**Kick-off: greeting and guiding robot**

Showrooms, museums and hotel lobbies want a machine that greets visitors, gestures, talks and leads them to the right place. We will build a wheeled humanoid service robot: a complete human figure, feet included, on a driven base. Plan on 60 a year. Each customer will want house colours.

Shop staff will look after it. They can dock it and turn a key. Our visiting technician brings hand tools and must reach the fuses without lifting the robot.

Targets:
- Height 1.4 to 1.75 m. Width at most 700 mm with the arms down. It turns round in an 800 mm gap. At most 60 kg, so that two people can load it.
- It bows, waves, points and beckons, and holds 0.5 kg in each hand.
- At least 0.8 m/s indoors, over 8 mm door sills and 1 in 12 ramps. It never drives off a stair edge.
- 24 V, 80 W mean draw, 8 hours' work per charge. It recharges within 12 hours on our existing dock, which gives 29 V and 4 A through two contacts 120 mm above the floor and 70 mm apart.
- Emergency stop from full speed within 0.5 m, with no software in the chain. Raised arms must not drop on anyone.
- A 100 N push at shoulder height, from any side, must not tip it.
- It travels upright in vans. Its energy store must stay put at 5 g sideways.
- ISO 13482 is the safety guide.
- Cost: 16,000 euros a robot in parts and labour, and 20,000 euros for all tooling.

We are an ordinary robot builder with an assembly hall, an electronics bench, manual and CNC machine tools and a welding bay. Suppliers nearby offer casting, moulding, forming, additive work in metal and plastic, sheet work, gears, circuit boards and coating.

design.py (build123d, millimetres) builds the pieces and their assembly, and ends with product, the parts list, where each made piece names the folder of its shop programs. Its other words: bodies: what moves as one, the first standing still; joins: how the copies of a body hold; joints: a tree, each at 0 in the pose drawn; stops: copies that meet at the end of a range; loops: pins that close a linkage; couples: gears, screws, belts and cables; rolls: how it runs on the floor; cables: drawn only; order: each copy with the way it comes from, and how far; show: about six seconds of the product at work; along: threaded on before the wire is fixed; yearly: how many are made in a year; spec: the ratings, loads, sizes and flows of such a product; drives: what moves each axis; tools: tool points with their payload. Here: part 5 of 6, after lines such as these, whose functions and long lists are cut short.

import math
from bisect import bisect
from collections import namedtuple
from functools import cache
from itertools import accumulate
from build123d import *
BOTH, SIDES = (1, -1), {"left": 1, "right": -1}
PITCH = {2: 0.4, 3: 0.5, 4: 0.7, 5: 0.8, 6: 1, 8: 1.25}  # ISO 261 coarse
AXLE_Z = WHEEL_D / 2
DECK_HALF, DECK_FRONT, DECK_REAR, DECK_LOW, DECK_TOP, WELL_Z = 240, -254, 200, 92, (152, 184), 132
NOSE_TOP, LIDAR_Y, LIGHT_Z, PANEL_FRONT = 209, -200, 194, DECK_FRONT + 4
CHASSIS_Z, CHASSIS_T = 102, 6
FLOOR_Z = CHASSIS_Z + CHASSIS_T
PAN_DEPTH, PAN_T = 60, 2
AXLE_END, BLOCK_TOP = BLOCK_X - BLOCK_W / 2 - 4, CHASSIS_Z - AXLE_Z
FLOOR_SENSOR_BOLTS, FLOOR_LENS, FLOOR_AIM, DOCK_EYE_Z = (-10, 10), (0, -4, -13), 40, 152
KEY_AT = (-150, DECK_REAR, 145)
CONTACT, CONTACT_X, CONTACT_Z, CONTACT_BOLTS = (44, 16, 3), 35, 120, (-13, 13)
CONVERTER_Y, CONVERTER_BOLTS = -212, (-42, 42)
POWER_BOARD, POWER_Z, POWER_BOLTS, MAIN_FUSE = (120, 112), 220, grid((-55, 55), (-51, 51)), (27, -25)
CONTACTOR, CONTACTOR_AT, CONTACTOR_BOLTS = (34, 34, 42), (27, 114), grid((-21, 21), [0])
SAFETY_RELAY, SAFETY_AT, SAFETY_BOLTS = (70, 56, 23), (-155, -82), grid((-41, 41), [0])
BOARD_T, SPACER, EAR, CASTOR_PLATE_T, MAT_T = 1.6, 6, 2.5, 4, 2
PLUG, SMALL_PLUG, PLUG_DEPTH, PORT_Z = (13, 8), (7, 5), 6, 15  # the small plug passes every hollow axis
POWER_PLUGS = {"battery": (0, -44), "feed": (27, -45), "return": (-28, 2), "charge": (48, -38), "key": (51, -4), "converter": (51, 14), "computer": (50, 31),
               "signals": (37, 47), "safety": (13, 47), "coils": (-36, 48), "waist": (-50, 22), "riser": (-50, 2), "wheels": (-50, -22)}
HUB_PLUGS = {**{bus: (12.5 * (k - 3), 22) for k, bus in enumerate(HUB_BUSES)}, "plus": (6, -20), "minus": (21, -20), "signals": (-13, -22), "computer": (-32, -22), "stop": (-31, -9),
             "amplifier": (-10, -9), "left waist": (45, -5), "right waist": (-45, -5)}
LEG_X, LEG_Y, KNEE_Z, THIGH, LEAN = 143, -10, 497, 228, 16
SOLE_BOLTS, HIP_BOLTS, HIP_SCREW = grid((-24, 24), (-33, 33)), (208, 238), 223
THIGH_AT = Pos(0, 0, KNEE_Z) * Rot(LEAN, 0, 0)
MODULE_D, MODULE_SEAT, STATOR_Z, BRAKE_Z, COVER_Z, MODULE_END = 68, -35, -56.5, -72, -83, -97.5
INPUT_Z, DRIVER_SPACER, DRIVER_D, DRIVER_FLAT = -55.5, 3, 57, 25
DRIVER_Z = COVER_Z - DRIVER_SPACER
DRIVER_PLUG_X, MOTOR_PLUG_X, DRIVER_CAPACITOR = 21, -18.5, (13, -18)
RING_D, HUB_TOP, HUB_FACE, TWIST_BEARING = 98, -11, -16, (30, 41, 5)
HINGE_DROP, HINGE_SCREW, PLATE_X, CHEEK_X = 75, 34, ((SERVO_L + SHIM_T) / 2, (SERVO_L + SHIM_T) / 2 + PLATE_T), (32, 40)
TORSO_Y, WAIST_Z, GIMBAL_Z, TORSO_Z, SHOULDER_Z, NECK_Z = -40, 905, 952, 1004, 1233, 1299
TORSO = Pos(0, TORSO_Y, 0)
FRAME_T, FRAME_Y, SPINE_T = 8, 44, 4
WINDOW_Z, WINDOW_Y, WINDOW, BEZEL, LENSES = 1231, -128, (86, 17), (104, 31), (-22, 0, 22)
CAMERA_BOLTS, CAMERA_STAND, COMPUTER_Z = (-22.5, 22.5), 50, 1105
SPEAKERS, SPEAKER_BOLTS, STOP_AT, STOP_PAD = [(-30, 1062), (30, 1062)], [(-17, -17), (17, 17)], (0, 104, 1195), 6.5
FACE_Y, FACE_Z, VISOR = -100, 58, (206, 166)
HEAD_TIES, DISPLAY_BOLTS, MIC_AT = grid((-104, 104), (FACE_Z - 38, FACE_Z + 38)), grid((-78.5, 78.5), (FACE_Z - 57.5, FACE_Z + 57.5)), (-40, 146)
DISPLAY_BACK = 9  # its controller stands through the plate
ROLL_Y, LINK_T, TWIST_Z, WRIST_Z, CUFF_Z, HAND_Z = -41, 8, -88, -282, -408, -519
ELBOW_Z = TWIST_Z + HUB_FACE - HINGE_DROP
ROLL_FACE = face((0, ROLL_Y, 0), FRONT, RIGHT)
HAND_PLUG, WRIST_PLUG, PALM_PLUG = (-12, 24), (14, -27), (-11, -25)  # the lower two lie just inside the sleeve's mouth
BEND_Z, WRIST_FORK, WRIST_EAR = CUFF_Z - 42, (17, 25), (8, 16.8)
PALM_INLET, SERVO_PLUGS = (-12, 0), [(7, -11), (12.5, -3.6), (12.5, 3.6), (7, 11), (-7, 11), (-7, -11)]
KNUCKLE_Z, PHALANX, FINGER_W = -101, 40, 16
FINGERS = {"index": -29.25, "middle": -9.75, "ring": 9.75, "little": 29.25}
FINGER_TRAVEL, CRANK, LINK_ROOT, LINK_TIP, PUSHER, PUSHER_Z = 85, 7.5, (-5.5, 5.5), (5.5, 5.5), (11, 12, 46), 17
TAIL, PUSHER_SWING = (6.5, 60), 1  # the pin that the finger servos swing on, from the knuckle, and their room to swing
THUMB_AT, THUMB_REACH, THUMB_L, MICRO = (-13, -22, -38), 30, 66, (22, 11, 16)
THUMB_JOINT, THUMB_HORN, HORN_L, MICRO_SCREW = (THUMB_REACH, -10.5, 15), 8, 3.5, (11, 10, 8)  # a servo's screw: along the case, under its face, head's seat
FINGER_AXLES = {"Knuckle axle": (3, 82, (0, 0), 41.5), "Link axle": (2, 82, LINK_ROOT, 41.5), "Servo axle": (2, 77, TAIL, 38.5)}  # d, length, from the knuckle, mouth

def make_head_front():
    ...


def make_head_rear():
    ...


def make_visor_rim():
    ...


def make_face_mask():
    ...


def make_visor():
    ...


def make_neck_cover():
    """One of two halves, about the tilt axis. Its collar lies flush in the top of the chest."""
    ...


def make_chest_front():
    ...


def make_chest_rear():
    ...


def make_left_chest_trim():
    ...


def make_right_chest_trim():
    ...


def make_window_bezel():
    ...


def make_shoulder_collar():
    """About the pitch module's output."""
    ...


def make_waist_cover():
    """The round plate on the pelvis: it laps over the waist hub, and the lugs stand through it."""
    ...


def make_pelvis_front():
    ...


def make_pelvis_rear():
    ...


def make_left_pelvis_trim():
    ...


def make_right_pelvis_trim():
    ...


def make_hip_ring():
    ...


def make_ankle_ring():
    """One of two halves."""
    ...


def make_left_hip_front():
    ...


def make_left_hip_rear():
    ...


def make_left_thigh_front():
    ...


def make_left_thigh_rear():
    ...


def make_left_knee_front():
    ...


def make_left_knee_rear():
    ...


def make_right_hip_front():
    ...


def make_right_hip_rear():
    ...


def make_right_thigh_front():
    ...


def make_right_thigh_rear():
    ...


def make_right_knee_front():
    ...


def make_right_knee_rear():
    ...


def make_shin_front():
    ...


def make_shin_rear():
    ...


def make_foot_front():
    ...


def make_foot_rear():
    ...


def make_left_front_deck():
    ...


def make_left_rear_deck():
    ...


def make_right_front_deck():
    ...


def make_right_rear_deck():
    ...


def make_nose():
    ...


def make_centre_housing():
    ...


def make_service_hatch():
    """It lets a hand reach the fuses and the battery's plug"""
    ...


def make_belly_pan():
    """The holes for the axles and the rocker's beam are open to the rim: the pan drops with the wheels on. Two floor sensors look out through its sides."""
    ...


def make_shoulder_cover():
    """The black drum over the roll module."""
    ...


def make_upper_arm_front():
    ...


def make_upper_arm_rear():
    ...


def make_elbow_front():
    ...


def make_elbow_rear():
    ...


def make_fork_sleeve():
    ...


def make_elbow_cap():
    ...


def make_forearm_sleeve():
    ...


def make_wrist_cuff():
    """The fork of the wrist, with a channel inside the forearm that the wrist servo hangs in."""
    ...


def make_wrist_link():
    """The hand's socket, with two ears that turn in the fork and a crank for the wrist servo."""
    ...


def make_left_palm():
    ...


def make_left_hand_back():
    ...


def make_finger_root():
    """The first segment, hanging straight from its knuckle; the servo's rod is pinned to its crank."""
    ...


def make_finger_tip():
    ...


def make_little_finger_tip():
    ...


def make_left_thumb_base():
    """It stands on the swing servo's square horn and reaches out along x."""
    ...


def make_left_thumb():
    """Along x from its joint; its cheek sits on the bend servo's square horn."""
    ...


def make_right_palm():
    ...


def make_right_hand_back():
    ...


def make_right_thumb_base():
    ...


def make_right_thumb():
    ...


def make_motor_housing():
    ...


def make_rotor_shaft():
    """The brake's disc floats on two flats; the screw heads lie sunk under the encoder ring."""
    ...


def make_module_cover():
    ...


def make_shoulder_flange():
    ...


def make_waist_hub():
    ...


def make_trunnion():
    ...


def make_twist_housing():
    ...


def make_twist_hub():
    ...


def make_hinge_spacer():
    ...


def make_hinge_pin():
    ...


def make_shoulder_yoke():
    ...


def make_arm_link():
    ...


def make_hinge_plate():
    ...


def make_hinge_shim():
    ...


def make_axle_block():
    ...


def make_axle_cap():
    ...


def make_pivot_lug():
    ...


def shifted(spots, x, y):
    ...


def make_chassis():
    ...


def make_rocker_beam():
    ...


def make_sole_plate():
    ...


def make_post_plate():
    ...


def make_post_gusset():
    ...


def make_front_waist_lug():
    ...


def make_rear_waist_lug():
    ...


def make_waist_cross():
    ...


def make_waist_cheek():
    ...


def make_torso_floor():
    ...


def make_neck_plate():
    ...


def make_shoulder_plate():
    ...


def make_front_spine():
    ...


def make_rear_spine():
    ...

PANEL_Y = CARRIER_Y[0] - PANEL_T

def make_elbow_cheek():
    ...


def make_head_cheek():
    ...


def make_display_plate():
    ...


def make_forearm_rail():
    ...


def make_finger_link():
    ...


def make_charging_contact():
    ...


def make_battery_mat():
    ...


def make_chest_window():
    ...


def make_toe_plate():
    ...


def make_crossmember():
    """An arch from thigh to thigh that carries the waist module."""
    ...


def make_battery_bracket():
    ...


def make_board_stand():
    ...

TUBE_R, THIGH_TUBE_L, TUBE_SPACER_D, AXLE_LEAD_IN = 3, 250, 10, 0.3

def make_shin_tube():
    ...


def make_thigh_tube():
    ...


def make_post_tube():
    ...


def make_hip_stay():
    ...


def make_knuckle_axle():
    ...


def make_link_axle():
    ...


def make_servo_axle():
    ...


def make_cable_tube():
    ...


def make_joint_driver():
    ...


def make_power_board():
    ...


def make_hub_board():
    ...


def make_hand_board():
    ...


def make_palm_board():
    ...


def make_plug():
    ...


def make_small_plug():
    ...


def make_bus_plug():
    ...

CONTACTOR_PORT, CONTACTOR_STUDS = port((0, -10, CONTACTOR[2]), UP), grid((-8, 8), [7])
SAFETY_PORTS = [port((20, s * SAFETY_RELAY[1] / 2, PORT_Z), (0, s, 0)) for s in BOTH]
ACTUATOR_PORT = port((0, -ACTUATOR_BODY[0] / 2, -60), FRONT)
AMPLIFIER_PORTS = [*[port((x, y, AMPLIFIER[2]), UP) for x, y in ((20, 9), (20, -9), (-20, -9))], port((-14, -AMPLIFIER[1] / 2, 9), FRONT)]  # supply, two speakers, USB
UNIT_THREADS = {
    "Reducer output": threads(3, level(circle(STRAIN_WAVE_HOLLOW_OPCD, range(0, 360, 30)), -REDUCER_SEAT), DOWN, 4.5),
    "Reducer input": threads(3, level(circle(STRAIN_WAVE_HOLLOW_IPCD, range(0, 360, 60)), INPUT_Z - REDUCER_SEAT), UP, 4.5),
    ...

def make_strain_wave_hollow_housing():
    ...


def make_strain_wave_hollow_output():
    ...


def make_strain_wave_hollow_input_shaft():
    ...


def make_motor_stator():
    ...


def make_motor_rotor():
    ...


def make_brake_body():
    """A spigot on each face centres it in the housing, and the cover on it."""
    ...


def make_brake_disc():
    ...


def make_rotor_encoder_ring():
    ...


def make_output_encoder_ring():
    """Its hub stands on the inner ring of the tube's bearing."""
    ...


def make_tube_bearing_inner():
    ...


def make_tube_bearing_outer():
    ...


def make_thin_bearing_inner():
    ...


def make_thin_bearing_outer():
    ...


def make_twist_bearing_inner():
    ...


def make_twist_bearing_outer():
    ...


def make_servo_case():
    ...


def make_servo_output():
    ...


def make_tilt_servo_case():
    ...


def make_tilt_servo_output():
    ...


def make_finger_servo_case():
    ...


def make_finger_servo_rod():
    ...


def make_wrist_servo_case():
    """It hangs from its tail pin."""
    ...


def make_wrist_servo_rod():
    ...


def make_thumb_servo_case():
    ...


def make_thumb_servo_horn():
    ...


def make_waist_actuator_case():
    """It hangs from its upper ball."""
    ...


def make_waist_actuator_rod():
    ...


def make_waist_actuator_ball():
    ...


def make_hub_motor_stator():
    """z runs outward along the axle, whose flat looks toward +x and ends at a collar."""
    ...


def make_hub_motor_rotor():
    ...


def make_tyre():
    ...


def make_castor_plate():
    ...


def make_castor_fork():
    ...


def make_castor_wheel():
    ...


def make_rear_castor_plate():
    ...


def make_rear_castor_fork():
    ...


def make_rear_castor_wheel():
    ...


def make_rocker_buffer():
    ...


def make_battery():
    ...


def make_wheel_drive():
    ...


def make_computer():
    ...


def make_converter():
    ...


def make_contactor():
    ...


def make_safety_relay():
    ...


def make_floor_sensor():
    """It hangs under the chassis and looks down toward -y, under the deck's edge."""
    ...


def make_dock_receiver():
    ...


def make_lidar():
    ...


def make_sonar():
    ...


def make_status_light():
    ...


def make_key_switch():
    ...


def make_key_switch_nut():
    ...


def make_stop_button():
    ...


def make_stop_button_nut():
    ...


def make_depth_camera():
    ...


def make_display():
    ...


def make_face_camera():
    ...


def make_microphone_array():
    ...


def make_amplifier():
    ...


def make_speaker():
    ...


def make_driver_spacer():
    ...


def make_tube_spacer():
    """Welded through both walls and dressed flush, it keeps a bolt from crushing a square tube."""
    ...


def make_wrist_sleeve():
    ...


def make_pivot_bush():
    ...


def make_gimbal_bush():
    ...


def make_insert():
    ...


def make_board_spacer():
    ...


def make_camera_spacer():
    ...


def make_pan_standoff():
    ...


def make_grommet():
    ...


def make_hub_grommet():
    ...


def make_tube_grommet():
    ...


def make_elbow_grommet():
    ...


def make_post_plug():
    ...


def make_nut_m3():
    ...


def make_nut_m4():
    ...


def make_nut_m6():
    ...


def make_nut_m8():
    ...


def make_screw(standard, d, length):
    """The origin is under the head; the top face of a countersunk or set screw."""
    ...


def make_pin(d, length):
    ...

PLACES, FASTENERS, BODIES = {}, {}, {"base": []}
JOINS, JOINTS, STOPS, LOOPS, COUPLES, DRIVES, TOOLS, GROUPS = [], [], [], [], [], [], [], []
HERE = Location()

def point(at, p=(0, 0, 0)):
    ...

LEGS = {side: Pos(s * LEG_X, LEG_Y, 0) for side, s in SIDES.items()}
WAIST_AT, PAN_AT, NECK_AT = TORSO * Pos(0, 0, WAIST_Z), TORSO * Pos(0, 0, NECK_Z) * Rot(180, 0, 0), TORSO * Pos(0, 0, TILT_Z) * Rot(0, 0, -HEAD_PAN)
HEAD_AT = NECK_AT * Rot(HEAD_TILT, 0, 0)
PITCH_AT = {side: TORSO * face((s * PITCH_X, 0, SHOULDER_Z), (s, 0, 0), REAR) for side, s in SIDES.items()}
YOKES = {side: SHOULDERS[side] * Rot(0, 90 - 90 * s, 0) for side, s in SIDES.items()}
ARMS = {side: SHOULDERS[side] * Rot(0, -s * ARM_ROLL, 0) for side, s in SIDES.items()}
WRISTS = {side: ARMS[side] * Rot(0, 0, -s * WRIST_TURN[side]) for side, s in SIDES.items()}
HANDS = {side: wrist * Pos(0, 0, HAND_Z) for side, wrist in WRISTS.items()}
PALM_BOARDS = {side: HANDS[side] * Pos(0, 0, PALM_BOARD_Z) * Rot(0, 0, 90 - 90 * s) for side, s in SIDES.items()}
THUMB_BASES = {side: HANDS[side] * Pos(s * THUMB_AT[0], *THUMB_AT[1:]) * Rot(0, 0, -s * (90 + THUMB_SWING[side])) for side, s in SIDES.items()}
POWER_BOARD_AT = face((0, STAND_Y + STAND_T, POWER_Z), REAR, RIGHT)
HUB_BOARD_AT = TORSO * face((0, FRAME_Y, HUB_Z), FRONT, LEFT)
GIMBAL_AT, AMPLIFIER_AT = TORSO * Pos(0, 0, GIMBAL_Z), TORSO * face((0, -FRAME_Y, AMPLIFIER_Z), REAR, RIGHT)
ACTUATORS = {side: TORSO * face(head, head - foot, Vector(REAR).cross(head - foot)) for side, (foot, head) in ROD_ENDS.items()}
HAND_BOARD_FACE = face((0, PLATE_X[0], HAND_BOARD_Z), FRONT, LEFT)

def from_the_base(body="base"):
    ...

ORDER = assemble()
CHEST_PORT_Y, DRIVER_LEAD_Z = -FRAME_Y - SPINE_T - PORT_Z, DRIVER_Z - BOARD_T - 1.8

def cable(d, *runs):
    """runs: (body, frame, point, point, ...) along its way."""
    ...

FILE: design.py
def from_power(plug, aside=0):
    x, y = POWER_PLUGS[plug]
    return "base", POWER_BOARD_AT * Pos(0, 0, SPACER + BOARD_T), (x + aside, y, 0), (x + aside, y, 16)


def from_hub(plug, aside=0):
    x, y = HUB_PLUGS[plug]
    return "torso", HUB_BOARD_AT * Pos(0, 0, SPACER + BOARD_T), (x + aside, y, 0), (x + aside, y, 14)


def to_driver(body, at):
    """Into the bus plug of a joint module, through the notch in its cover."""
    return body, at, (DRIVER_PLUG_X + 8, 0, DRIVER_LEAD_Z), (DRIVER_PLUG_X + 2, 0, DRIVER_LEAD_Z)


def back(run):
    return *run[:2], *run[:1:-1]


def past_stand(plug, x, z, aside=0):
    """From the power board down and forward, beside the foot of its stand."""
    level_z = POWER_Z + POWER_PLUGS[plug][1]
    return from_power(plug, aside), ("base", HERE, (x, 117, level_z - 18), (x, 113, z + 24), (x, 84, z))


def riser(side, aside, lane=(0, 0)):
    """From the belly up one leg, round the crossmember and through the waist, in its lane of the bore."""
    s, at = SIDES[side], LEGS[side] * Pos(aside, 0, 0)
    return [("base", at, (-s * 46, 48, 64), (-s * 12, 12, 68), (0, 0, 96), (0, 0, KNEE_Z - 20)),
            ("base", at * THIGH_AT, (0, 0, 30), (0, 2, 110), (0, 9, 190), (0, 9.2, HIP_BOLTS[1]), (0, 9, THIGH_TUBE_L)),
            ("base", Pos(0, 0, s * aside), (s * 138, -58, 762), (s * 120, -26, 766), (s * 92, -22, 780), (s * 50, -34, 778), (s * 15, -40, 785)),
            ("base", TORSO, (*lane, 804), (*lane, 850)), ("waist", TORSO, (*lane, 916)), ("waist cross", TORSO, (*lane, GIMBAL_Z)), ("torso", TORSO, (2 * lane[0], 2 * lane[1], 1010))]


def base_cables():
    def run(*points):
        return "base", HERE, *points

    low, stud, top = CHASSIS_Z - PORT_Z, CONTACT_X + CONTACT_BOLTS[0], FLOOR_Z + CONTACTOR[2]
    (inner, stud_y), (outer, _) = shifted(CONTACTOR_STUDS, *CONTACTOR_AT)
    (coil_x, coil_y, _), (relay_x, *_) = point(Pos(*CONTACTOR_AT) * CONTACTOR_PORT), point(Pos(*SAFETY_AT) * SAFETY_PORTS[0])
    return [
        *[cable(4.5, run((-s * 2.5, 49, 138), (-s * 2.5, 94, 138), (-s * 3, 115, 156)), back(from_power("battery", s * 3.6))) for s in BOTH],
        cable(4.5, from_power("feed"), run((-31, 115, 171), (-outer, stud_y, top + 8))),
        cable(4.5, from_power("return"), run((32, 116, 204), (outer, stud_y, 176), (outer, stud_y, top + 8))),
        cable(4.5, run((-inner, stud_y, top + 7), (0, stud_y + 4, top + 7), (inner, stud_y, top + 7))),
        cable(2, from_power("coils", 7.5), run((42, 108, 252), (36, 116, 196), (inner + 2, stud_y, 172), (inner, stud_y, top + 8))),
        cable(3, from_power("coils", -2), run((44, 112, 252), (40, 110, 200), (coil_x + 1, coil_y, 165), (coil_x, coil_y, top - 5))),
        cable(3, from_power("coils", 2), run((44, 116, 252), (40, 122, 200), (14, 124, 187), (-12, 113, 180), (-coil_x + 2, coil_y, 163), (-coil_x, coil_y, top - 5))),
        cable(4, from_power("key"), run((-51, 122, 200), (-42, 138, 150), (-39, 141, 128), (-40, 153, 117), (-62, 172, 124), (-110, 174, 122), (-138, 178, 124),
                                        (-148, 179, 138), (KEY_AT[0], 187, KEY_AT[2]))),
        *[cable(3, from_power("charge", -s * 2.5), run((-46 + s * 2, 128, 170), (-28 + s * 4, 139, 140), (-20 + s * 8, 150, 120), (s * (stud - 2), 178, CONTACT_Z),
                                                      (s * stud, DECK_REAR - 8, CONTACT_Z))) for s in BOTH],
        cable(6, *past_stand("wheels", 52, 134), run((52, 58, 120), (52, 50, 98), (52, 34, low), (52, 20, low))),
        cable(5, *past_stand("converter", -52, 152), run((-56, 20, 154), (-56, -90, 152), (-52, -120, 134), (-38, -137, 121), (-26, -165, 118), (-24, CONVERTER_Y + 21, 118))),
        cable(4, *past_stand("computer", -50, 134), run((-51, 58, 120), (-52, 50, 98), (-52, 34, low), (-52, 20, low))),
        cable(5, from_power("safety"), run((-30, 117, 266), (-60, 124, 240), (-62, 113, 160), (-62, 82, 130), (-65, 60, 106), (-82, 50, 91), (-102, 34, low), (-108, 0, 90),
                                           (-130, -26, 90), (relay_x, -44, low), (relay_x, -58, low))),
        cable(4, run((relay_x, -106, low), (relay_x, -114, low), (-130, -127, 85), (-118, -132, 80), (-100, -123, 73), (-76, -103, 69), (-20, -98, 66), (8, -106, 70),
                     (21, -107, 80), (28, -102, 85), (32, -91, low), (32, -84, low))),
        cable(6, run((72, -84, low), (73, -94, low), (86, -108, 84), (108, -100, 80), (122, -60, 74), (136, -14, 82)), ("rocker", HERE, (160, 0, AXLE_Z), (AXLE_END + 8, 0, AXLE_Z))),
        cable(6, run((52, -84, low), (52, -93, low), (46, -105, 83), (20, -100, 62), (-60, -70, 60), (-100, -42, 63), (-136, -12, 82)),
              ("rocker", HERE, (-160, 0, AXLE_Z), (-AXLE_END - 8, 0, AXLE_Z))),
        cable(3, run((32, 20, low), (28, 38, low), (-24, 38, low), (-28.5, 20, low))),
        cable(4, run((0, LIDAR_Y, NOSE_TOP), (0, LIDAR_Y, 180), (-36, -180, 146), (-58, -172, 121), (-84, -156, 114), (-88, -134, 90), (-74, -106, low), (-72, -84, low))),
        cable(3, run((0, PANEL_FRONT + 6, LIGHT_Z), (0, -232, LIGHT_Z), (-46, -205, 150), (-58, -186, 120), (-92, -156, 116), (-94, -132, 88), (-72, -106, 80), (-38, -102, 85), (-32, -84, low))),
        *[lead for s in BOTH for lead in (
            cable(3, run((s * 224, -130, 122), (s * 204, -132, 120), (s * 136, -176, 119), (s * 121, -220, 121), (s * 121, -238, 122))),
            cable(3, run((s * 213, -118, CHASSIS_Z), (s * 213, -118, FLOOR_Z), (s * 209, -114, 119), (s * 195, -111, 125), (s * 186, -122, 126), (s * 194, -135, 125),
                         (s * 214, -132, 125), (s * 224, -132, 125))),
            cable(3, run((s * 207, 169, CHASSIS_Z), (s * 207, 169, FLOOR_Z), (s * 203, 171, 117), (s * 190, 175, 123), (s * 150, 176, 122), (s * 120, 165, 123),
                         (s * 110, 168, 124), (s * 105, 178, 124), (s * 105, DECK_REAR - 16, 124))),
            cable(3, run((s * 90, -234, CHASSIS_Z), (s * 90, -234, 111), (s * 96, -224, 120), (s * 111, -222, 124), (s * 118, -238, 125))),
            cable(3, run((s * 115, -238, 121), (s * 115, -220, 119), (s * 112, -166, 116), (s * 106, -134, 92), (s * 80, -106, 96), (-52 + s * 7, -102, 90), (-52 + s * 2.5, -84, low))),
            cable(3, run((s * CONTACT_X, DECK_REAR - 12, DOCK_EYE_Z), (s * (CONTACT_X + 4), 180, 149), (s * 62, 181, 131), (s * 90, 173, 124), (s * 102, DECK_REAR - 16, 125))),
            cable(3, run((s * 72, 180, CHASSIS_Z), (s * 72, 180, 110), (s * 80, 171, 117), (s * 94, 172, 118), (s * 99, DECK_REAR - 16, 119))),
            cable(3, run((s * 105, DECK_REAR - 16, 119), (s * 105, 166, 116), (s * 98, 90, 115), (s * 93, 62, 109), (s * 76, 53, 96), (-33.5 + s * 14, 47, 94),
                         (-33.5 + s * 1.5, 33, low), (-33.5 + s * 1.5, 20, low))))],
        *[cable(3.5, *past_stand("riser", 60 + s * 2, 132, -s * 3.6), run((62 + s * 2, 60, 112), (70 + s * 2, 54, 84)), *riser("left", 2 + s * 2, (2.6, s * 1.9)),
                ("torso", TORSO, (HUB_PLUGS[plug][0], 6, 1090)), back(from_hub(plug))) for plug, s in (("plus", -1), ("minus", 1))],
        cable(3.5, *past_stand("waist", 58, 140), run((57, 54, 116), (64, 50, 84)), *riser("left", -4)[:2],
              run((138, -58, 758), (120, -26, 762), (92, -22, 776), (58, -34, 780)), ("base", WAIST_AT, (43, 0, -103)), to_driver("base", WAIST_AT)),
        cable(4.5, *past_stand("signals", -57, 142), run((-59, 52, 116), (-68, 46, 78)), *riser("right", 2.6, (-2.2, 2.5)), ("torso", TORSO, (-12, 6, 1088)), back(from_hub("signals"))),
        cable(3.5, run((-72, 20, low), (-72, 32, low), (-82, 42, 76)), *riser("right", -2.6, (-2.2, -2.4)),
              ("torso", TORSO, (-8, -20, 1028), (-16, -46, 1028), (-20, -61, 1038), (-20, CHEST_PORT_Y, COMPUTER_Z - 52))),
    ]


def torso_cables():
    def run(*points):
        return "torso", TORSO, *points

    def into(at):
        return "torso", AMPLIFIER_AT * at, (0, 0, 12), (0, 0, -4)

    top, display, (supply, *outputs, usb) = COMPUTER_Z + 52, PANEL_Y + DISPLAY_BACK, AMPLIFIER_PORTS
    return [
        cable(4, from_hub("computer"), run((-22, -6, 1076), (-6, -30, 1034), (0, -50, 1028), (0, CHEST_PORT_Y, 1041), (0, CHEST_PORT_Y, COMPUTER_Z - 52))),
        cable(3.5, run((0, CHEST_PORT_Y, top), (0, CHEST_PORT_Y, 1200), (0, -70, WINDOW_Z - 3), (0, -FRAME_Y - SPINE_T - CAMERA_STAND - 2, WINDOW_Z))),
        cable(3, from_hub("stop"), run((-22, -6, 1136), (-7, -4, 1176), (-4, 36, 1194), (0, STOP_AT[1] - 34, STOP_AT[2]))),
        cable(3, run((20, CHEST_PORT_Y, COMPUTER_Z - 52), (20, CHEST_PORT_Y, 1041), (17, -49, 1029), (14, -35, 1043)), into(usb)),
        cable(3, from_hub("amplifier"), into(supply)),
        *[cable(3, back(into(at)), run((x, 16, z + 2), (x, 31, z))) for at, (x, z) in zip(outputs, SPEAKERS)],
        *[cable(3.5, from_hub(side + " waist"), run((s * 51, 8, 1126), (s * 65, 2, 1129), (s * 79, 8, 1131)),
                (side + " waist actuator", ACTUATORS[side] * ACTUATOR_PORT, (0, 0, 4), (0, 0, -4))) for side, s in SIDES.items()],
        cable(3.5, from_hub("neck"), run((2, 14, 1180), (-2, 44, 1238), (-4.5, 50, 1264), (-4.5, 38, NECK_Z - 22), (-4.5, 25, NECK_Z - 22))),
        cable(3.5, run((4.5, 25, NECK_Z - 22), (4.5, 36, NECK_Z - 22), (4.5, 47, 1262), (2, 34, 1247), (-2, 12, 1246), (-2.2, 0, 1260)),
              ("neck", TORSO, (-2.2, 0, 1318)), ("neck", NECK_AT, (-3, 4.5, -42), (-3, 4.5, -25))),
        cable(4, run((20, CHEST_PORT_Y, top), (19, -61, 1176), (14, -44, 1192), (4, -8, 1214), (2, 0, 1258)), ("neck", TORSO, (2, 0, 1316), (2, -6, 1344), (0, -19, 1363)),
              ("head", HEAD_AT, (0, -38, -8), (0, -50, 42), (0, -66, FACE_Z), (0, display - 4, FACE_Z))),
        cable(3, ("head", HEAD_AT, (10, display, FACE_Z + 20), (9, -74, FACE_Z + 22), (4, -66, FACE_Z + 44), (0, -78, FACE_Z + 60), (0, PANEL_Y, FACE_Z + 60))),
        cable(3, ("head", HEAD_AT, (-10, display, FACE_Z + 20), (-9, -66, FACE_Z + 24), (0, MIC_AT[0], 120), (0, *MIC_AT))),
    ]


def arm_cables(side):
    s, arm, (shoulder, upper, elbow, fore, cuff, hand) = SIDES[side], ARMS[side], [f"{side} {link}" for link in ("shoulder", "upper arm", "elbow", "forearm", "cuff", "hand")]
    hinge, board = arm * Pos(0, 0, ELBOW_Z), WRISTS[side] * HAND_BOARD_FACE * Pos(0, 0, SPACER + BOARD_T)
    swing_plug, bend_plug = SERVO_PLUGS[4:][::s]

    def through_pitch(bus, z):
        return (from_hub(f"{side} {bus}"), ("torso", TORSO, (HUB_PLUGS[f"{side} {bus}"][0], 6, 1176), (s * 32, 0, SHOULDER_Z - 12 + z), (s * 54, 0, SHOULDER_Z + z)),
                (shoulder, YOKES[side], (-100, 0, z), (-64, 0, z), (-51, 3, z), (-41, 15, z)))

    def from_palm(plug_at, *runs):
        """A flat lead over from its socket, and down through the board's hole."""
        at, palm_board = Vector(*plug_at), PALM_BOARDS[side] * Pos(0, 0, BOARD_T)
        lane = at.normalized() * 3.6
        return cable(1, (hand, palm_board, at, at + (0, 0, 8), (at + lane) / 2 + (0, 0, 12.7), lane + (0, 0, 8), lane, lane + (2, 0, -24)), *runs)

    return [
        cable(3.5, from_hub(side + " pitch"), ("torso", TORSO, (s * 44, 14, 1176), (s * 62, 34, SHOULDER_Z - 28), (s * 68, 40, SHOULDER_Z - 10)), to_driver("torso", PITCH_AT[side])),
        cable(3.5, *through_pitch("roll", -2), (shoulder, YOKES[side], (-43, 36, -2), (-38.5, 46.5, -1)), to_driver(shoulder, YOKES[side] * ROLL_FACE)),
        cable(3.5, *through_pitch("arm", 2), (shoulder, YOKES[side], (-41, 42, 2), (-30, 58, 2), (-8, 60.6, 2), (2.5, 50, 2)),
              (upper, arm, (0, 20, 2), (0, -32, 3), (0, -44, 3.8), (0, -54.5, -7), (4, -53, -36), (19, -52.5, -47), (30, -45, -52), (44, -22, -58), (41, -6, -65), (25, -4.5, TWIST_Z + 22))),
        cable(3.5, (upper, arm, (25, 4.5, TWIST_Z + 22), (32, 4.5, -66), (42, 5, -60), (44, 3, -50), (37, -1, -43), (24, -6, -45), (5, -1, -54), (0, 0, -64)),
              (elbow, hinge, (0, 0, HINGE_DROP), (-2.5, -4.5, 40), (-2.5, -4.5, 25))),
        cable(3.5, (elbow, hinge, (-9, 10, 0), (-15, 10, 0), (-24, 7, 1)),
              (fore, hinge, (-35, 0, 1), (-45, -3, -4), (-49, -8, -15), (-45, -13, -27), (-40, -17, -40), (-36, -23, -51), (-26, -38, -58), (-14, -45, -69), (-7, -41, -77),
               (-4.5, -32, -81), (-4.5, -25, -81))),
        cable(3.5, (fore, hinge, (4.5, -25, -81), (4.5, -32, -81), (2, -41, -77), (-1, -45, -67), (-3, -39, -56), (-2, -18, -50), (0, -3, -62), (0, 0, -74)),
              (cuff, arm, (0, 0, WRIST_Z + HUB_FACE), (-7, -12, -332)), (cuff, board, (*HAND_PLUG, 12), (*HAND_PLUG, 0))),
        cable(1, (cuff, board, (*WRIST_PLUG, 0), (*WRIST_PLUG, 12)), (cuff, WRISTS[side], (s * 4 + 8, -13, -386), (s * 6 + 4, -14, -362), (s * 10, -5, -356)),
              (side + " wrist servo", WRISTS[side], (s * 14, 0, -368), (s * 23, 0, -372))),
        cable(3, (cuff, board, (*PALM_PLUG, 0), (*PALM_PLUG, 13)), (cuff, WRISTS[side], (-14, -13, -385), (-18, -13, -362), (-6, -9, -352), (6, -5, -362), (1, -2, -386), (0, 0, CUFF_Z)),
              (hand, HANDS[side], (-s * 2, 0, BEND_Z - HAND_Z), (-s * 9, 0, 48)), (hand, PALM_BOARDS[side], (*PALM_INLET, 16), (*PALM_INLET, BOARD_T))),
        *[from_palm(plug_at, (hand, HANDS[side], (s * TAIL[0], y * 0.6, -22), (s * TAIL[0], y, -32), (s * TAIL[0], y, KNUCKLE_Z + PUSHER_Z + PUSHER[2])))
          for plug_at, y in zip(SERVO_PLUGS[:4][::s], FINGERS.values())],
        from_palm(swing_plug, (hand, HANDS[side], (-s * 0.2, -1, -28), (-s * 4, -2, -42), (s * THUMB_AT[0], -2.5, -45), (s * THUMB_AT[0], -5.5, -45))),
        from_palm(bend_plug, (side + " thumb base", THUMB_BASES[side], (-s * 11, -2.5, THUMB_JOINT[2]), (s * 13.5, -2.5, THUMB_JOINT[2]))),
    ]


def motor_leads():
    """Phases and brake coil of each module: a flat lead round the board's edge into its plug."""
    edge = -DRIVER_FLAT - 2.4
    return [cable(1.2, (next(b for b, names in BODIES.items() if f"Motor stator-{k}" in names), at, (edge, 0, BRAKE_Z + 2), (edge, 0, DRIVER_Z + 1),
                        (edge + 3.8, 0, DRIVER_LEAD_Z + 0.6), (MOTOR_PLUG_X - 2, 0, DRIVER_LEAD_Z + 0.6))) for k, at in enumerate(PLACES["Motor stator"], 1)]


# ---------------------------------------------------------------- the product

PINK, BLACK, SATIN, SILVER = "#f59aa4 paint", "#141416 paint", "#232426 plastic", "#c9ccd0 paint"
ALUMINIUM, STEEL = "aluminium 6061-T6", "mild steel S235"


def handed(*names):
    return [f"{side.title()} {name}" for name in names for side in SIDES]

MADE = [
    ("PA12", PINK, ["Head front", "Head rear", "Chest front", "Chest rear", "Pelvis front", "Pelvis rear", "Shin front", "Shin rear", "Upper arm front", "Upper arm rear",
                    "Window bezel", "Elbow front", "Elbow rear", "Elbow cap", "Fork sleeve", "Forearm sleeve", *handed("thigh front", "thigh rear")]),
    ("PA12", BLACK, ["Face mask", "Neck cover", "Shoulder collar", "Shoulder cover", "Waist cover", "Wrist cuff", "Wrist link", "Foot front", "Foot rear",
                     *handed("hip front", "hip rear", "knee front", "knee rear")]),
    ("PA12", SATIN, ["Nose", "Centre housing", "Service hatch", *handed("front deck", "rear deck")]),
    ("PA12", SILVER, ["Visor rim", "Hip ring", "Ankle ring", *handed("chest trim", "pelvis trim")]),
    ("PA12", "#8f918e paint", ["Finger root", "Finger tip", "Little finger tip", *handed("palm", "hand back", "thumb base", "thumb")]),
    ("acrylic", "clear", ["Visor"]),
    ("acrylic", "#101014 plastic", ["Chest window"]),
    ("ABS", SATIN, ["Belly pan", "Battery mat"]),
    (ALUMINIUM, "black anodised aluminium", ["Motor housing", "Module cover", "Twist housing", "Elbow cheek", "Hinge plate", "Waist hub"]),
    ("aluminium 7075-T6", "#2a2b2d anodised", ["Trunnion"]),
    (ALUMINIUM, BLACK, ["Shoulder flange", "Shoulder yoke", "Front waist lug", "Rear waist lug", "Waist cross", "Waist cheek", "Torso floor"]),
    (ALUMINIUM, "aluminium", ["Rotor shaft", "Pivot lug", "Hinge spacer", "Hinge pin", "Arm link", "Axle block", "Rocker beam", "Neck plate", "Shoulder plate",
                              "Front spine", "Rear spine", "Head cheek", "Display plate", "Forearm rail", "Toe plate"]),
    (ALUMINIUM, "polished aluminium", ["Twist hub"]),
    ("aluminium 5052-H32", "aluminium", ["Crossmember", "Battery bracket", "Board stand"]),
    (STEEL, BLACK, ["Chassis", "Sole plate", "Shin tube", "Thigh tube", "Hip stay", "Post plate", "Post tube", "Post gusset"]),
    ("stainless steel 304", "stainless steel", ["Finger link", "Cable tube", "Hinge shim"]),
    ("stainless steel 420", "stainless steel", list(FINGER_AXLES)),
    (STEEL, "zinc steel", ["Axle cap"]),
    ("copper", "nickel", ["Charging contact"]),
    ("FR4", "green", ["Joint driver", "Power board", "Hub board", "Hand board", "Palm board"]),
]

BOUGHT = {
    "strain wave reducer, hollow unit 17, 100 to 1, 24 N m, bore 19": ("alloy steel", "grey steel", {"Reducer housing": 680, "Reducer output": 200, "Reducer input": 120}),
    "frameless torque motor 60 x 10, bore 33, 0.5 N m, 24 V": ("laminated silicon steel", "copper", {"Motor stator": 140, "Motor rotor": 42}),
    "spring-applied ring brake 0.6 N m, 24 V 5 W, bore 33 with flats 31, 68 x 11": ("steel", "zinc steel", {"Brake body": 150, "Brake disc": 20}),
    "axial nonius encoder ring 16.5 x 29, 32 and 31 pole pairs, steel back": ("steel", "dark grey plastic", {"Rotor encoder ring": 4}),
    "axial nonius encoder ring 15 x 29 with hub, 32 and 31 pole pairs, steel back": ("steel", "dark grey plastic", {"Output encoder ring": 5}),
    "thin section bearing 30 x 42 x 7, radial, 2.9 kN": ("bearing steel", "ground steel", {"Thin bearing inner": 10, "Thin bearing outer": 15}),
    "slim crossed roller bearing 30 x 41 x 5, 3 kN static, 50 N m tilting": ("bearing steel", "ground steel", {"Twist bearing inner": 9, "Twist bearing outer": 12}),
    "hollow-shaft bus servo actuator 58 x 38, 24 V 25 W, 150 to 1, 6 N m, absolute encoder, windings shorted without power":
        ("aluminium", "black anodised aluminium", {"Servo case": 190, "Servo output": 40}),
    "hollow-shaft bus servo actuator 58 x 38, 24 V 25 W, 50 to 1, 2 N m, yields to a hand, absolute encoder, windings shorted without power":
        ("aluminium", "black anodised aluminium", {"Tilt servo case": 190, "Tilt servo output": 40}),
    "linear bus servo actuator 24 V 30 W, 600 N at 12 mm/s, stroke 36, self-locking lead screw, absolute encoder, ball eye M6 for 18 degrees at each end":
        ("stainless steel", "steel", {"Waist actuator case": 270, "Waist actuator rod": 60, "Waist actuator ball": 9}),
    "flanged polymer plain bush 16 x 18 x 12, flange 24": ("PA6", "black plastic", {"Gimbal bush": 1.3}),
    "linear servo actuator 12 V 6 W, 80 N at 17 mm/s, stroke 26, self-locking lead screw, eye at each end": ("stainless steel", "black paint", {"Wrist servo case": 40, "Wrist servo rod": 10}),
    "micro linear servo actuator 12 V 4 W, 87 N at 12 mm/s, stroke 12, self-locking lead screw, eye at each end": ("stainless steel", "steel", {"Finger servo case": 20, "Finger servo rod": 3}),
    "micro bus servo 22 x 11 x 16, 12 V 3 W, metal gears, 0.2 N m, 0.5 at stall, square horn 8": ("aluminium", "dark grey paint", {"Thumb servo case": 14, "Thumb servo horn": 2}),
    "hub servo motor wheel 180 x 56, 24 V 100 W, 6 N m, 4096-step encoder, spring-applied brake 4 N m":
        ("aluminium", SATIN, {"Hub motor stator": 1350, "Hub motor rotor": 850, "Tyre": 500}),
    "twin-wheel castor 70, plate 92 x 60, 50 kg": ("steel", SATIN, {"Castor plate": 150, "Castor fork": 90, "Castor wheel": 50}),
    "low twin-wheel castor 60, 80 high, plate 92 x 60, 50 kg": ("steel", SATIN, {"Rear castor plate": 150, "Rear castor fork": 60, "Rear castor wheel": 38}),
    "flanged bush 10 x 18 x 9.5, flange 22, self-lubricating polyurethane 90 Shore A": ("polyurethane rubber", "black rubber", {"Pivot bush": 2}),
    "conical rubber buffer 20 x 8 with stud M5 x 6, 70 Shore A": ("rubber", "black rubber", {"Rocker buffer": 7}),
    "lithium-ion battery pack 24 V 35 Ah, 50 A and 80 A for 10 s, with protection circuit and thermistor": ("aluminium", "blue paint", {"Battery": 4600}),
    "two-axis servo drive 24 V, 2 x 15 A, CAN, key and quick-stop inputs, two-channel safe torque off, brake outputs and chopper": ("aluminium", "black anodised aluminium", {"Wheel drive": 330}),
    "DC contactor 50 A, coil 24 V 2 W with suppressor, mirror contact, M5 studs": ("PBT", "black plastic", {"Contactor": 120}),
    "two-channel safety relay 24 V 2 W, three instant and two 1 s delayed contacts, status output, monitored reset": ("PC", "yellow plastic", {"Safety relay": 120}),
    "fanless computer 12 V 10 W, 8 GB, 64 GB, wireless, CAN, inertial sensor": ("aluminium", "aluminium", {"Computer": 330}),
    "DC-DC converter 24 V to 12 V 6 A": ("aluminium", "aluminium", {"Converter": 160}),
    "360 degree lidar 25 m, 5 V 2 W": ("PC", "#1c2430 plastic", {"Lidar": 190}),
    "ultrasonic sensor 16 mm, 5 V": ("ABS", BLACK, {"Sonar": 8}),
    "time-of-flight floor sensor 28 x 12 x 16, 5 V, aimed 40 degrees down": ("ABS", BLACK, {"Floor sensor": 5}),
    "infrared dock receiver 10 mm, 5 V": ("PC", BLACK, {"Dock receiver": 2}),
    "LED status light 26 x 10, 5 V 0.2 W": ("PC", "white plastic", {"Status light": 3}),
    "key switch 16 mm, 24 V 1 A, off, on and a sprung start": ("zinc", "dark grey paint", {"Key switch": 25, "Key switch nut": 3}),
    "emergency stop button 22 mm, 30 mm head, twist release, 2 NC, short body": ("PA6", "red plastic", {"Stop button": 30, "Stop button nut": 3}),
    "depth camera 90 x 25 x 25, USB 5 V 2 W": ("aluminium", "aluminium", {"Depth camera": 72}),
    "7 inch display 1024 x 600 with USB hub, 5 V 3 W": ("glass", "#f5a273 plastic", {"Display": 170}),
    "camera module 8 MP, USB 5 V": ("FR4", "black plastic", {"Face camera": 4}),
    "four-microphone array 80 mm, USB 5 V": ("FR4", "green", {"Microphone array": 22}),
    "stereo class D amplifier 2 x 3 W into 4 ohm, with USB sound input, 12 V 7 W": ("aluminium", "black anodised aluminium", {"Amplifier": 35}),
    "full-range loudspeaker 42 x 42 x 18, 4 ohm, 3 W": ("steel", "black paint", {"Speaker": 32}),
    "keyed crimp plug 13 x 8, 2 to 12 poles, coded for its socket": ("PA6", "black plastic", {"Plug": 1}),
    "keyed crimp plug 7 x 5, 2 to 10 poles of 2 A, for signals and light loads": ("PA6", "black plastic", {"Small plug": 0.4}),
    "keyed crimp plug 7 x 5, two power contacts of 10 A for 0.75 mm2 and two signal contacts": ("PA6", "black plastic", {"Bus plug": 0.6}),
    "snap-in grommet 20 x 11, bore 16": ("rubber", "black rubber", {"Grommet": 2}),
    "nylon spacer 3.2 x 6 x 6": ("PA6", "white plastic", {"Board spacer": 0.2}),
    "nylon spacer 2.2 x 4 x 3": ("PA6", "white plastic", {"Driver spacer": 0.1}),
    "plain steel spacer 6.4 x 10 x 30": (STEEL, BLACK, {"Tube spacer": 11}),
    "stainless spacer 4.3 x 8 x 10": ("stainless steel", "stainless steel", {"Wrist sleeve": 3}),
    "silicone sleeve grommet for a 13 hole, 8 long, bore 12": ("silicone rubber", "black rubber", {"Tube grommet": 0.3}),
    "silicone sleeve grommet for a 10 hole, 12 long, bore 9": ("silicone rubber", "black rubber", {"Hub grommet": 0.3}),
    "silicone sleeve grommet for a 14 hole, 9 long, bore 13": ("silicone rubber", "black rubber", {"Elbow grommet": 0.6}),
    "aluminium spacer 3.2 x 6 x 50": ("aluminium", "aluminium", {"Camera spacer": 2}),
    "hexagon standoff M4 x 60, male and female": ("brass", "nickel", {"Pan standoff": 24}),
    "ribbed tube plug 30 x 30": ("LDPE", "black plastic", {"Post plug": 5}),
}


def listed_threads(holes):
    return [{"male": False, "d": h.tap, "pitch": PITCH[h.tap], "from": list(h.at), "to": list(Vector(h.at) + Vector(h.way) * h.tap_depth)} for h in holes]


def folder(name):
    return name.lower().replace(" ", "_")


def piece_list():
    pieces = {name: {"folder": folder(name), "material": material, "finish": finish} for material, finish, names in MADE for name in names}
    for sold_as, (material, finish, parts) in BOUGHT.items():
        pieces.update({name: {"bought": sold_as, "material": material, "finish": finish, "grams": grams} for name, grams in parts.items()})
    for name, holes in UNIT_THREADS.items():
        pieces[name]["threads"] = listed_threads(holes)
    for name, male, d, pitch, z0, z1 in (("Pan standoff", True, 4, PITCH[4], 0, 6), ("Pan standoff", False, 4, PITCH[4], -PAN_DEPTH, 10 - PAN_DEPTH),
                                         ("Stop button", True, 22, 1, -4, -16), ("Stop button nut", False, 22, 1, 0, 5),
                                         ("Key switch", True, 16, 1, 0, -14), ("Key switch nut", False, 16, 1, 0, 3), ("Rocker buffer", True, 5, PITCH[5], 0, CHASSIS_T)):
        pieces[name].setdefault("threads", []).append({"male": male, "d": d, "pitch": pitch, "from": [0, 0, z0], "to": [0, 0, z1]})
    pieces["Tyre"].update(material="rubber", finish="black rubber")
    pieces["Waist actuator case"].update(finish=BLACK)
    for wheel in ("Castor wheel", "Rear castor wheel"):
        pieces[wheel].update(material="polyurethane")
    pieces["Motor rotor"].update(material="steel ring with neodymium magnets", finish="nickel")
    return {**pieces, **FASTENERS, "Insert": {"bought": "INSERT M3x4"}, "Nut M3": {"bought": "ISO4032 M3"}, "Nut M4": {"bought": "ISO4032 M4"},
            "Nut M6": {"bought": "ISO7040 M6"}, "Nut M8": {"bought": "ISO7040 M8"},
            "Tube bearing inner": {"bought": "BEARING 6802"}, "Tube bearing outer": {"bought": "BEARING 6802"}}


def copies(name, piece):
    return [place * piece for place in PLACES[name]]


def grip(side, angle):
    return {f"{side} {finger}": angle for finger in FINGERS}


if __name__ == "__main__":
    assembly = Compound(children=[
        *copies("Chassis", make_chassis()),  # Chassis
        *copies("Battery mat", make_battery_mat()),  # Battery mat
        *copies("Floor sensor", make_floor_sensor()),  # Floor sensor
        *copies("Cap screw M3x16", make_screw("ISO4762", 3, 16)),  # Cap screw M3x16
        *copies("Rocker buffer", make_rocker_buffer()),  # Rocker buffer
        *copies("Rocker beam", make_rocker_beam()),  # Rocker beam
        *copies("Axle block", make_axle_block()),  # Axle block
        *copies("Pin 10x45", make_pin(10, 45)),  # Pin 10x45
        *copies("Pivot lug", make_pivot_lug()),  # Pivot lug
        *copies("Pivot bush", make_pivot_bush()),  # Pivot bush
        *copies("Hub motor stator", make_hub_motor_stator()),  # Hub motor stator
        *copies("Hub motor rotor", make_hub_motor_rotor()),  # Hub motor rotor
        *copies("Tyre", make_tyre()),  # Tyre
        *copies("Axle cap", make_axle_cap()),  # Axle cap
        *copies("Cap screw M5x20", make_screw("ISO4762", 5, 20)),  # Cap screw M5x20
        *copies("Button screw M6x20", make_screw("ISO7380", 6, 20)),  # Button screw M6x20
        *copies("Rear castor wheel", make_rear_castor_wheel()),  # Rear castor wheel
        *copies("Rear castor plate", make_rear_castor_plate()),  # Rear castor plate
        *copies("Rear castor fork", make_rear_castor_fork()),  # Rear castor fork
        *copies("Button screw M6x16", make_screw("ISO7380", 6, 16)),  # Button screw M6x16
        *copies("Countersunk screw M4x12", make_screw("ISO10642", 4, 12)),  # Countersunk screw M4x12
        *copies("Castor wheel", make_castor_wheel()),  # Castor wheel
        *copies("Castor plate", make_castor_plate()),  # Castor plate
        *copies("Castor fork", make_castor_fork()),  # Castor fork
        *copies("Button screw M6x10", make_screw("ISO7380", 6, 10)),  # Button screw M6x10
        *copies("Wheel drive", make_wheel_drive()),  # Wheel drive
        *copies("Plug", make_plug()),  # Plug
        *copies("Computer", make_computer()),  # Computer
        *copies("Small plug", make_small_plug()),  # Small plug
        *copies("Cap screw M4x8", make_screw("ISO4762", 4, 8)),  # Cap screw M4x8
        *copies("Converter", make_converter()),  # Converter
        *copies("Safety relay", make_safety_relay()),  # Safety relay
        *copies("Battery", make_battery()),  # Battery
        *copies("Battery bracket", make_battery_bracket()),  # Battery bracket
        *copies("Board stand", make_board_stand()),  # Board stand
        *copies("Contactor", make_contactor()),  # Contactor
        *copies("Cap screw M3x8", make_screw("ISO4762", 3, 8)),  # Cap screw M3x8
        *copies("Board spacer", make_board_spacer()),  # Board spacer
        *copies("Power board", make_power_board()),  # Power board
        *copies("Cap screw M3x12", make_screw("ISO4762", 3, 12)),  # Cap screw M3x12
        *copies("Crossmember", make_crossmember()),  # Crossmember
        *copies("Sole plate", make_sole_plate()),  # Sole plate
        *copies("Shin tube", make_shin_tube()),  # Shin tube
        *copies("Thigh tube", make_thigh_tube()),  # Thigh tube
        *copies("Hip stay", make_hip_stay()),  # Hip stay
        *copies("Tube spacer", make_tube_spacer()),  # Tube spacer
        *copies("Cap screw M6x45", make_screw("ISO4762", 6, 45)),  # Cap screw M6x45
        *copies("Nut M6", make_nut_m6()),  # Nut M6
        *copies("Cap screw M8x25", make_screw("ISO4762", 8, 25)),  # Cap screw M8x25
        *copies("Nut M8", make_nut_m8()),  # Nut M8
        *copies("Grommet", make_grommet()),  # Grommet
        *copies("Motor housing", make_motor_housing()),  # Motor housing
        *copies("Reducer housing", make_strain_wave_hollow_housing()),  # Reducer housing
        *copies("Reducer output", make_strain_wave_hollow_output()),  # Reducer output
        *copies("Reducer input", make_strain_wave_hollow_input_shaft()),  # Reducer input
        *copies("Motor stator", make_motor_stator()),  # Motor stator
        *copies("Rotor shaft", make_rotor_shaft()),  # Rotor shaft
        *copies("Cap screw M3x25", make_screw("ISO4762", 3, 25)),  # Cap screw M3x25
        *copies("Motor rotor", make_motor_rotor()),  # Motor rotor
        *copies("Rotor encoder ring", make_rotor_encoder_ring()),  # Rotor encoder ring
        *copies("Brake body", make_brake_body()),  # Brake body
        *copies("Brake disc", make_brake_disc()),  # Brake disc
        *copies("Driver spacer", make_driver_spacer()),  # Driver spacer
        *copies("Joint driver", make_joint_driver()),  # Joint driver
        *copies("Cap screw M2x8", make_screw("ISO4762", 2, 8)),  # Cap screw M2x8
        *copies("Module cover", make_module_cover()),  # Module cover
        *copies("Tube bearing inner", make_tube_bearing_inner()),  # Tube bearing inner
        *copies("Tube bearing outer", make_tube_bearing_outer()),  # Tube bearing outer
        *copies("Cable tube", make_cable_tube()),  # Cable tube
        *copies("Output encoder ring", make_output_encoder_ring()),  # Output encoder ring
        *copies("Tube grommet", make_tube_grommet()),  # Tube grommet
        *copies("Cap screw M2x30", make_screw("ISO4762", 2, 30)),  # Cap screw M2x30
        *copies("Cap screw M3x30", make_screw("ISO4762", 3, 30)),  # Cap screw M3x30
        *copies("Pelvis rear", make_pelvis_rear()),  # Pelvis rear
        *copies("Pelvis front", make_pelvis_front()),  # Pelvis front
        *copies("Left pelvis trim", make_left_pelvis_trim()),  # Left pelvis trim
        *copies("Right pelvis trim", make_right_pelvis_trim()),  # Right pelvis trim
        *copies("Tapping screw 2.9x9.5", make_screw("TAPPING", 2.9, 9.5)),  # Tapping screw 2.9x9.5
        *copies("Left hip front", make_left_hip_front()),  # Left hip front
        *copies("Left hip rear", make_left_hip_rear()),  # Left hip rear
        *copies("Hip ring", make_hip_ring()),  # Hip ring
        *copies("Left thigh rear", make_left_thigh_rear()),  # Left thigh rear
        *copies("Left thigh front", make_left_thigh_front()),  # Left thigh front
        *copies("Shin rear", make_shin_rear()),  # Shin rear
        *copies("Shin front", make_shin_front()),  # Shin front
        *copies("Left knee rear", make_left_knee_rear()),  # Left knee rear
        *copies("Left knee front", make_left_knee_front()),  # Left knee front
        *copies("Foot rear", make_foot_rear()),  # Foot rear
        *copies("Foot front", make_foot_front()),  # Foot front
        *copies("Ankle ring", make_ankle_ring()),  # Ankle ring
        *copies("Post plate", make_post_plate()),  # Post plate
        *copies("Post tube", make_post_tube()),  # Post tube
        *copies("Post gusset", make_post_gusset()),  # Post gusset
        *copies("Cap screw M6x12", make_screw("ISO4762", 6, 12)),  # Cap screw M6x12
        *copies("Cap screw M6x40", make_screw("ISO4762", 6, 40)),  # Cap screw M6x40
        *copies("Post plug", make_post_plug()),  # Post plug
        *copies("Right hip front", make_right_hip_front()),  # Right hip front
        *copies("Right hip rear", make_right_hip_rear()),  # Right hip rear
        *copies("Right thigh rear", make_right_thigh_rear()),  # Right thigh rear
        *copies("Right thigh front", make_right_thigh_front()),  # Right thigh front
        *copies("Right knee rear", make_right_knee_rear()),  # Right knee rear
        *copies("Right knee front", make_right_knee_front()),  # Right knee front
        *copies("Left front deck", make_left_front_deck()),  # Left front deck
        *copies("Sonar", make_sonar()),  # Sonar
        *copies("Toe plate", make_toe_plate()),  # Toe plate
        *copies("Left rear deck", make_left_rear_deck()),  # Left rear deck
        *copies("Dock receiver", make_dock_receiver()),  # Dock receiver
        *copies("Charging contact", make_charging_contact()),  # Charging contact
        *copies("Countersunk screw M3x12", make_screw("ISO10642", 3, 12)),  # Countersunk screw M3x12
        *copies("Nut M3", make_nut_m3()),  # Nut M3
        *copies("Right front deck", make_right_front_deck()),  # Right front deck
        *copies("Right rear deck", make_right_rear_deck()),  # Right rear deck
        *copies("Key switch", make_key_switch()),  # Key switch
        *copies("Key switch nut", make_key_switch_nut()),  # Key switch nut
        *copies("Centre housing", make_centre_housing()),  # Centre housing
        *copies("Insert", make_insert()),  # Insert
        *copies("Service hatch", make_service_hatch()),  # Service hatch
        *copies("Button screw M3x8", make_screw("ISO7380", 3, 8)),  # Button screw M3x8
        *copies("Nose", make_nose()),  # Nose
        *copies("Status light", make_status_light()),  # Status light
        *copies("Lidar", make_lidar()),  # Lidar
        *copies("Tapping screw 2.9x16", make_screw("TAPPING", 2.9, 16)),  # Tapping screw 2.9x16
        *copies("Pan standoff", make_pan_standoff()),  # Pan standoff
        *copies("Belly pan", make_belly_pan()),  # Belly pan
        *copies("Button screw M4x8", make_screw("ISO7380", 4, 8)),  # Button screw M4x8
        *copies("Waist hub", make_waist_hub()),  # Waist hub
        *copies("Waist cover", make_waist_cover()),  # Waist cover
        *copies("Front waist lug", make_front_waist_lug()),  # Front waist lug
        *copies("Rear waist lug", make_rear_waist_lug()),  # Rear waist lug
        *copies("Countersunk screw M5x20", make_screw("ISO10642", 5, 20)),  # Countersunk screw M5x20
        *copies("Set screw M3x6", make_screw("ISO4026", 3, 6)),  # Set screw M3x6
        *copies("Waist cross", make_waist_cross()),  # Waist cross
        *copies("Gimbal bush", make_gimbal_bush()),  # Gimbal bush
        *copies("Trunnion", make_trunnion()),  # Trunnion
        *copies("Cap screw M3x10", make_screw("ISO4762", 3, 10)),  # Cap screw M3x10
        *copies("Torso floor", make_torso_floor()),  # Torso floor
        *copies("Waist cheek", make_waist_cheek()),  # Waist cheek
        *copies("Rear spine", make_rear_spine()),  # Rear spine
        *copies("Hub board", make_hub_board()),  # Hub board
        *copies("Speaker", make_speaker()),  # Speaker
        *copies("Cap screw M3x6", make_screw("ISO4762", 3, 6)),  # Cap screw M3x6
        *copies("Shoulder plate", make_shoulder_plate()),  # Shoulder plate
        *copies("Neck plate", make_neck_plate()),  # Neck plate
        *copies("Waist actuator case", make_waist_actuator_case()),  # Waist actuator case
        *copies("Waist actuator rod", make_waist_actuator_rod()),  # Waist actuator rod
        *copies("Waist actuator ball", make_waist_actuator_ball()),  # Waist actuator ball
        *copies("Cap screw M6x30", make_screw("ISO4762", 6, 30)),  # Cap screw M6x30
        *copies("Bus plug", make_bus_plug()),  # Bus plug
        *copies("Front spine", make_front_spine()),  # Front spine
        *copies("Camera spacer", make_camera_spacer()),  # Camera spacer
        *copies("Depth camera", make_depth_camera()),  # Depth camera
        *copies("Cap screw M3x60", make_screw("ISO4762", 3, 60)),  # Cap screw M3x60
        *copies("Amplifier", make_amplifier()),  # Amplifier
        *copies("Twist housing", make_twist_housing()),  # Twist housing
        *copies("Twist bearing inner", make_twist_bearing_inner()),  # Twist bearing inner
        *copies("Twist bearing outer", make_twist_bearing_outer()),  # Twist bearing outer
        *copies("Servo case", make_servo_case()),  # Servo case
        *copies("Servo output", make_servo_output()),  # Servo output
        *copies("Countersunk screw M3x16", make_screw("ISO10642", 3, 16)),  # Countersunk screw M3x16
        *copies("Cap screw M4x12", make_screw("ISO4762", 4, 12)),  # Cap screw M4x12
        *copies("Twist hub", make_twist_hub()),  # Twist hub
        *copies("Hub grommet", make_hub_grommet()),  # Hub grommet
        *copies("Hinge plate", make_hinge_plate()),  # Hinge plate
        *copies("Pin 4x18", make_pin(4, 18)),  # Pin 4x18
        *copies("Tilt servo case", make_tilt_servo_case()),  # Tilt servo case
        *copies("Tilt servo output", make_tilt_servo_output()),  # Tilt servo output
        *copies("Hinge shim", make_hinge_shim()),  # Hinge shim
        *copies("Thin bearing inner", make_thin_bearing_inner()),  # Thin bearing inner
        *copies("Thin bearing outer", make_thin_bearing_outer()),  # Thin bearing outer
        *copies("Hinge spacer", make_hinge_spacer()),  # Hinge spacer
        *copies("Hinge pin", make_hinge_pin()),  # Hinge pin
        *copies("Head cheek", make_head_cheek()),  # Head cheek
        *copies("Neck cover", make_neck_cover()),  # Neck cover
        *copies("Chest rear", make_chest_rear()),  # Chest rear
        *copies("Stop button", make_stop_button()),  # Stop button
        *copies("Stop button nut", make_stop_button_nut()),  # Stop button nut
        *copies("Chest front", make_chest_front()),  # Chest front
        *copies("Left chest trim", make_left_chest_trim()),  # Left chest trim
        *copies("Right chest trim", make_right_chest_trim()),  # Right chest trim
        *copies("Window bezel", make_window_bezel()),  # Window bezel
        *copies("Chest window", make_chest_window()),  # Chest window
        *copies("Display plate", make_display_plate()),  # Display plate
        *copies("Countersunk screw M3x10", make_screw("ISO10642", 3, 10)),  # Countersunk screw M3x10
        *copies("Display", make_display()),  # Display
        *copies("Face camera", make_face_camera()),  # Face camera
        *copies("Microphone array", make_microphone_array()),  # Microphone array
        *copies("Head rear", make_head_rear()),  # Head rear
        *copies("Visor rim", make_visor_rim()),  # Visor rim
        *copies("Face mask", make_face_mask()),  # Face mask
        *copies("Visor", make_visor()),  # Visor
        *copies("Head front", make_head_front()),  # Head front
        *copies("Shoulder collar", make_shoulder_collar()),  # Shoulder collar
        *copies("Shoulder flange", make_shoulder_flange()),  # Shoulder flange
        *copies("Shoulder yoke", make_shoulder_yoke()),  # Shoulder yoke
        *copies("Countersunk screw M5x25", make_screw("ISO10642", 5, 25)),  # Countersunk screw M5x25
        *copies("Shoulder cover", make_shoulder_cover()),  # Shoulder cover
        *copies("Arm link", make_arm_link()),  # Arm link
        *copies("Pin 3x10", make_pin(3, 10)),  # Pin 3x10
        *copies("Cap screw M4x16", make_screw("ISO4762", 4, 16)),  # Cap screw M4x16
        *copies("Elbow cheek", make_elbow_cheek()),  # Elbow cheek
        *copies("Cap screw M3x14", make_screw("ISO4762", 3, 14)),  # Cap screw M3x14
        *copies("Elbow grommet", make_elbow_grommet()),  # Elbow grommet
        *copies("Elbow rear", make_elbow_rear()),  # Elbow rear
        *copies("Elbow front", make_elbow_front()),  # Elbow front
        *copies("Fork sleeve", make_fork_sleeve()),  # Fork sleeve
        *copies("Elbow cap", make_elbow_cap()),  # Elbow cap
        *copies("Forearm rail", make_forearm_rail()),  # Forearm rail
        *copies("Hand board", make_hand_board()),  # Hand board
        *copies("Forearm sleeve", make_forearm_sleeve()),  # Forearm sleeve
        *copies("Wrist link", make_wrist_link()),  # Wrist link
        *copies("Nut M4", make_nut_m4()),  # Nut M4
        *copies("Wrist cuff", make_wrist_cuff()),  # Wrist cuff
        *copies("Wrist sleeve", make_wrist_sleeve()),  # Wrist sleeve
        *copies("Button screw M4x20", make_screw("ISO7380", 4, 20)),  # Button screw M4x20
        *copies("Wrist servo case", make_wrist_servo_case()),  # Wrist servo case
        *copies("Wrist servo rod", make_wrist_servo_rod()),  # Wrist servo rod
        *copies("Pin 3x24", make_pin(3, 24)),  # Pin 3x24
        *copies("Pin 3x16", make_pin(3, 16)),  # Pin 3x16
        *copies("Left palm", make_left_palm()),  # Left palm
        *copies("Thumb servo case", make_thumb_servo_case()),  # Thumb servo case
        *copies("Thumb servo horn", make_thumb_servo_horn()),  # Thumb servo horn
        *copies("Cap screw M2x6", make_screw("ISO4762", 2, 6)),  # Cap screw M2x6
        *copies("Left thumb base", make_left_thumb_base()),  # Left thumb base
        *copies("Left thumb", make_left_thumb()),  # Left thumb
        *copies("Button screw M3x6", make_screw("ISO7380", 3, 6)),  # Button screw M3x6
        *copies("Finger tip", make_finger_tip()),  # Finger tip
        *copies("Finger link", make_finger_link()),  # Finger link
        *copies("Pin 2x8", make_pin(2, 8)),  # Pin 2x8
        *copies("Finger root", make_finger_root()),  # Finger root
        *copies("Pin 2x16", make_pin(2, 16)),  # Pin 2x16
        *copies("Finger servo case", make_finger_servo_case()),  # Finger servo case
        *copies("Finger servo rod", make_finger_servo_rod()),  # Finger servo rod
        *copies("Pin 2x14", make_pin(2, 14)),  # Pin 2x14
        *copies("Little finger tip", make_little_finger_tip()),  # Little finger tip
        *copies("Knuckle axle", make_knuckle_axle()),  # Knuckle axle
        *copies("Link axle", make_link_axle()),  # Link axle
        *copies("Servo axle", make_servo_axle()),  # Servo axle
        *copies("Left hand back", make_left_hand_back()),  # Left hand back
        *copies("Tapping screw 2.2x6.5", make_screw("TAPPING", 2.2, 6.5)),  # Tapping screw 2.2x6.5
        *copies("Palm board", make_palm_board()),  # Palm board
        *copies("Upper arm front", make_upper_arm_front()),  # Upper arm front
        *copies("Upper arm rear", make_upper_arm_rear()),  # Upper arm rear
        *copies("Right palm", make_right_palm()),  # Right palm
        *copies("Right thumb base", make_right_thumb_base()),  # Right thumb base
        *copies("Right thumb", make_right_thumb()),  # Right thumb
        *copies("Right hand back", make_right_hand_back()),  # Right hand back
    ])

product = {
    "name": "Wheeled humanoid service robot",
    "yearly": 60,
    "pieces": piece_list(),
    "bodies": BODIES,
    # "glue" is retaining compound in metal seats and adhesive elsewhere; the threadlocker on every machine screw isn't listed
    "joins": JOINS,
    "joints": from_the_base(),
    "stops": STOPS,
    "loops": LOOPS,
    "couples": COUPLES,
    "drives": DRIVES,
    "tools": TOOLS,
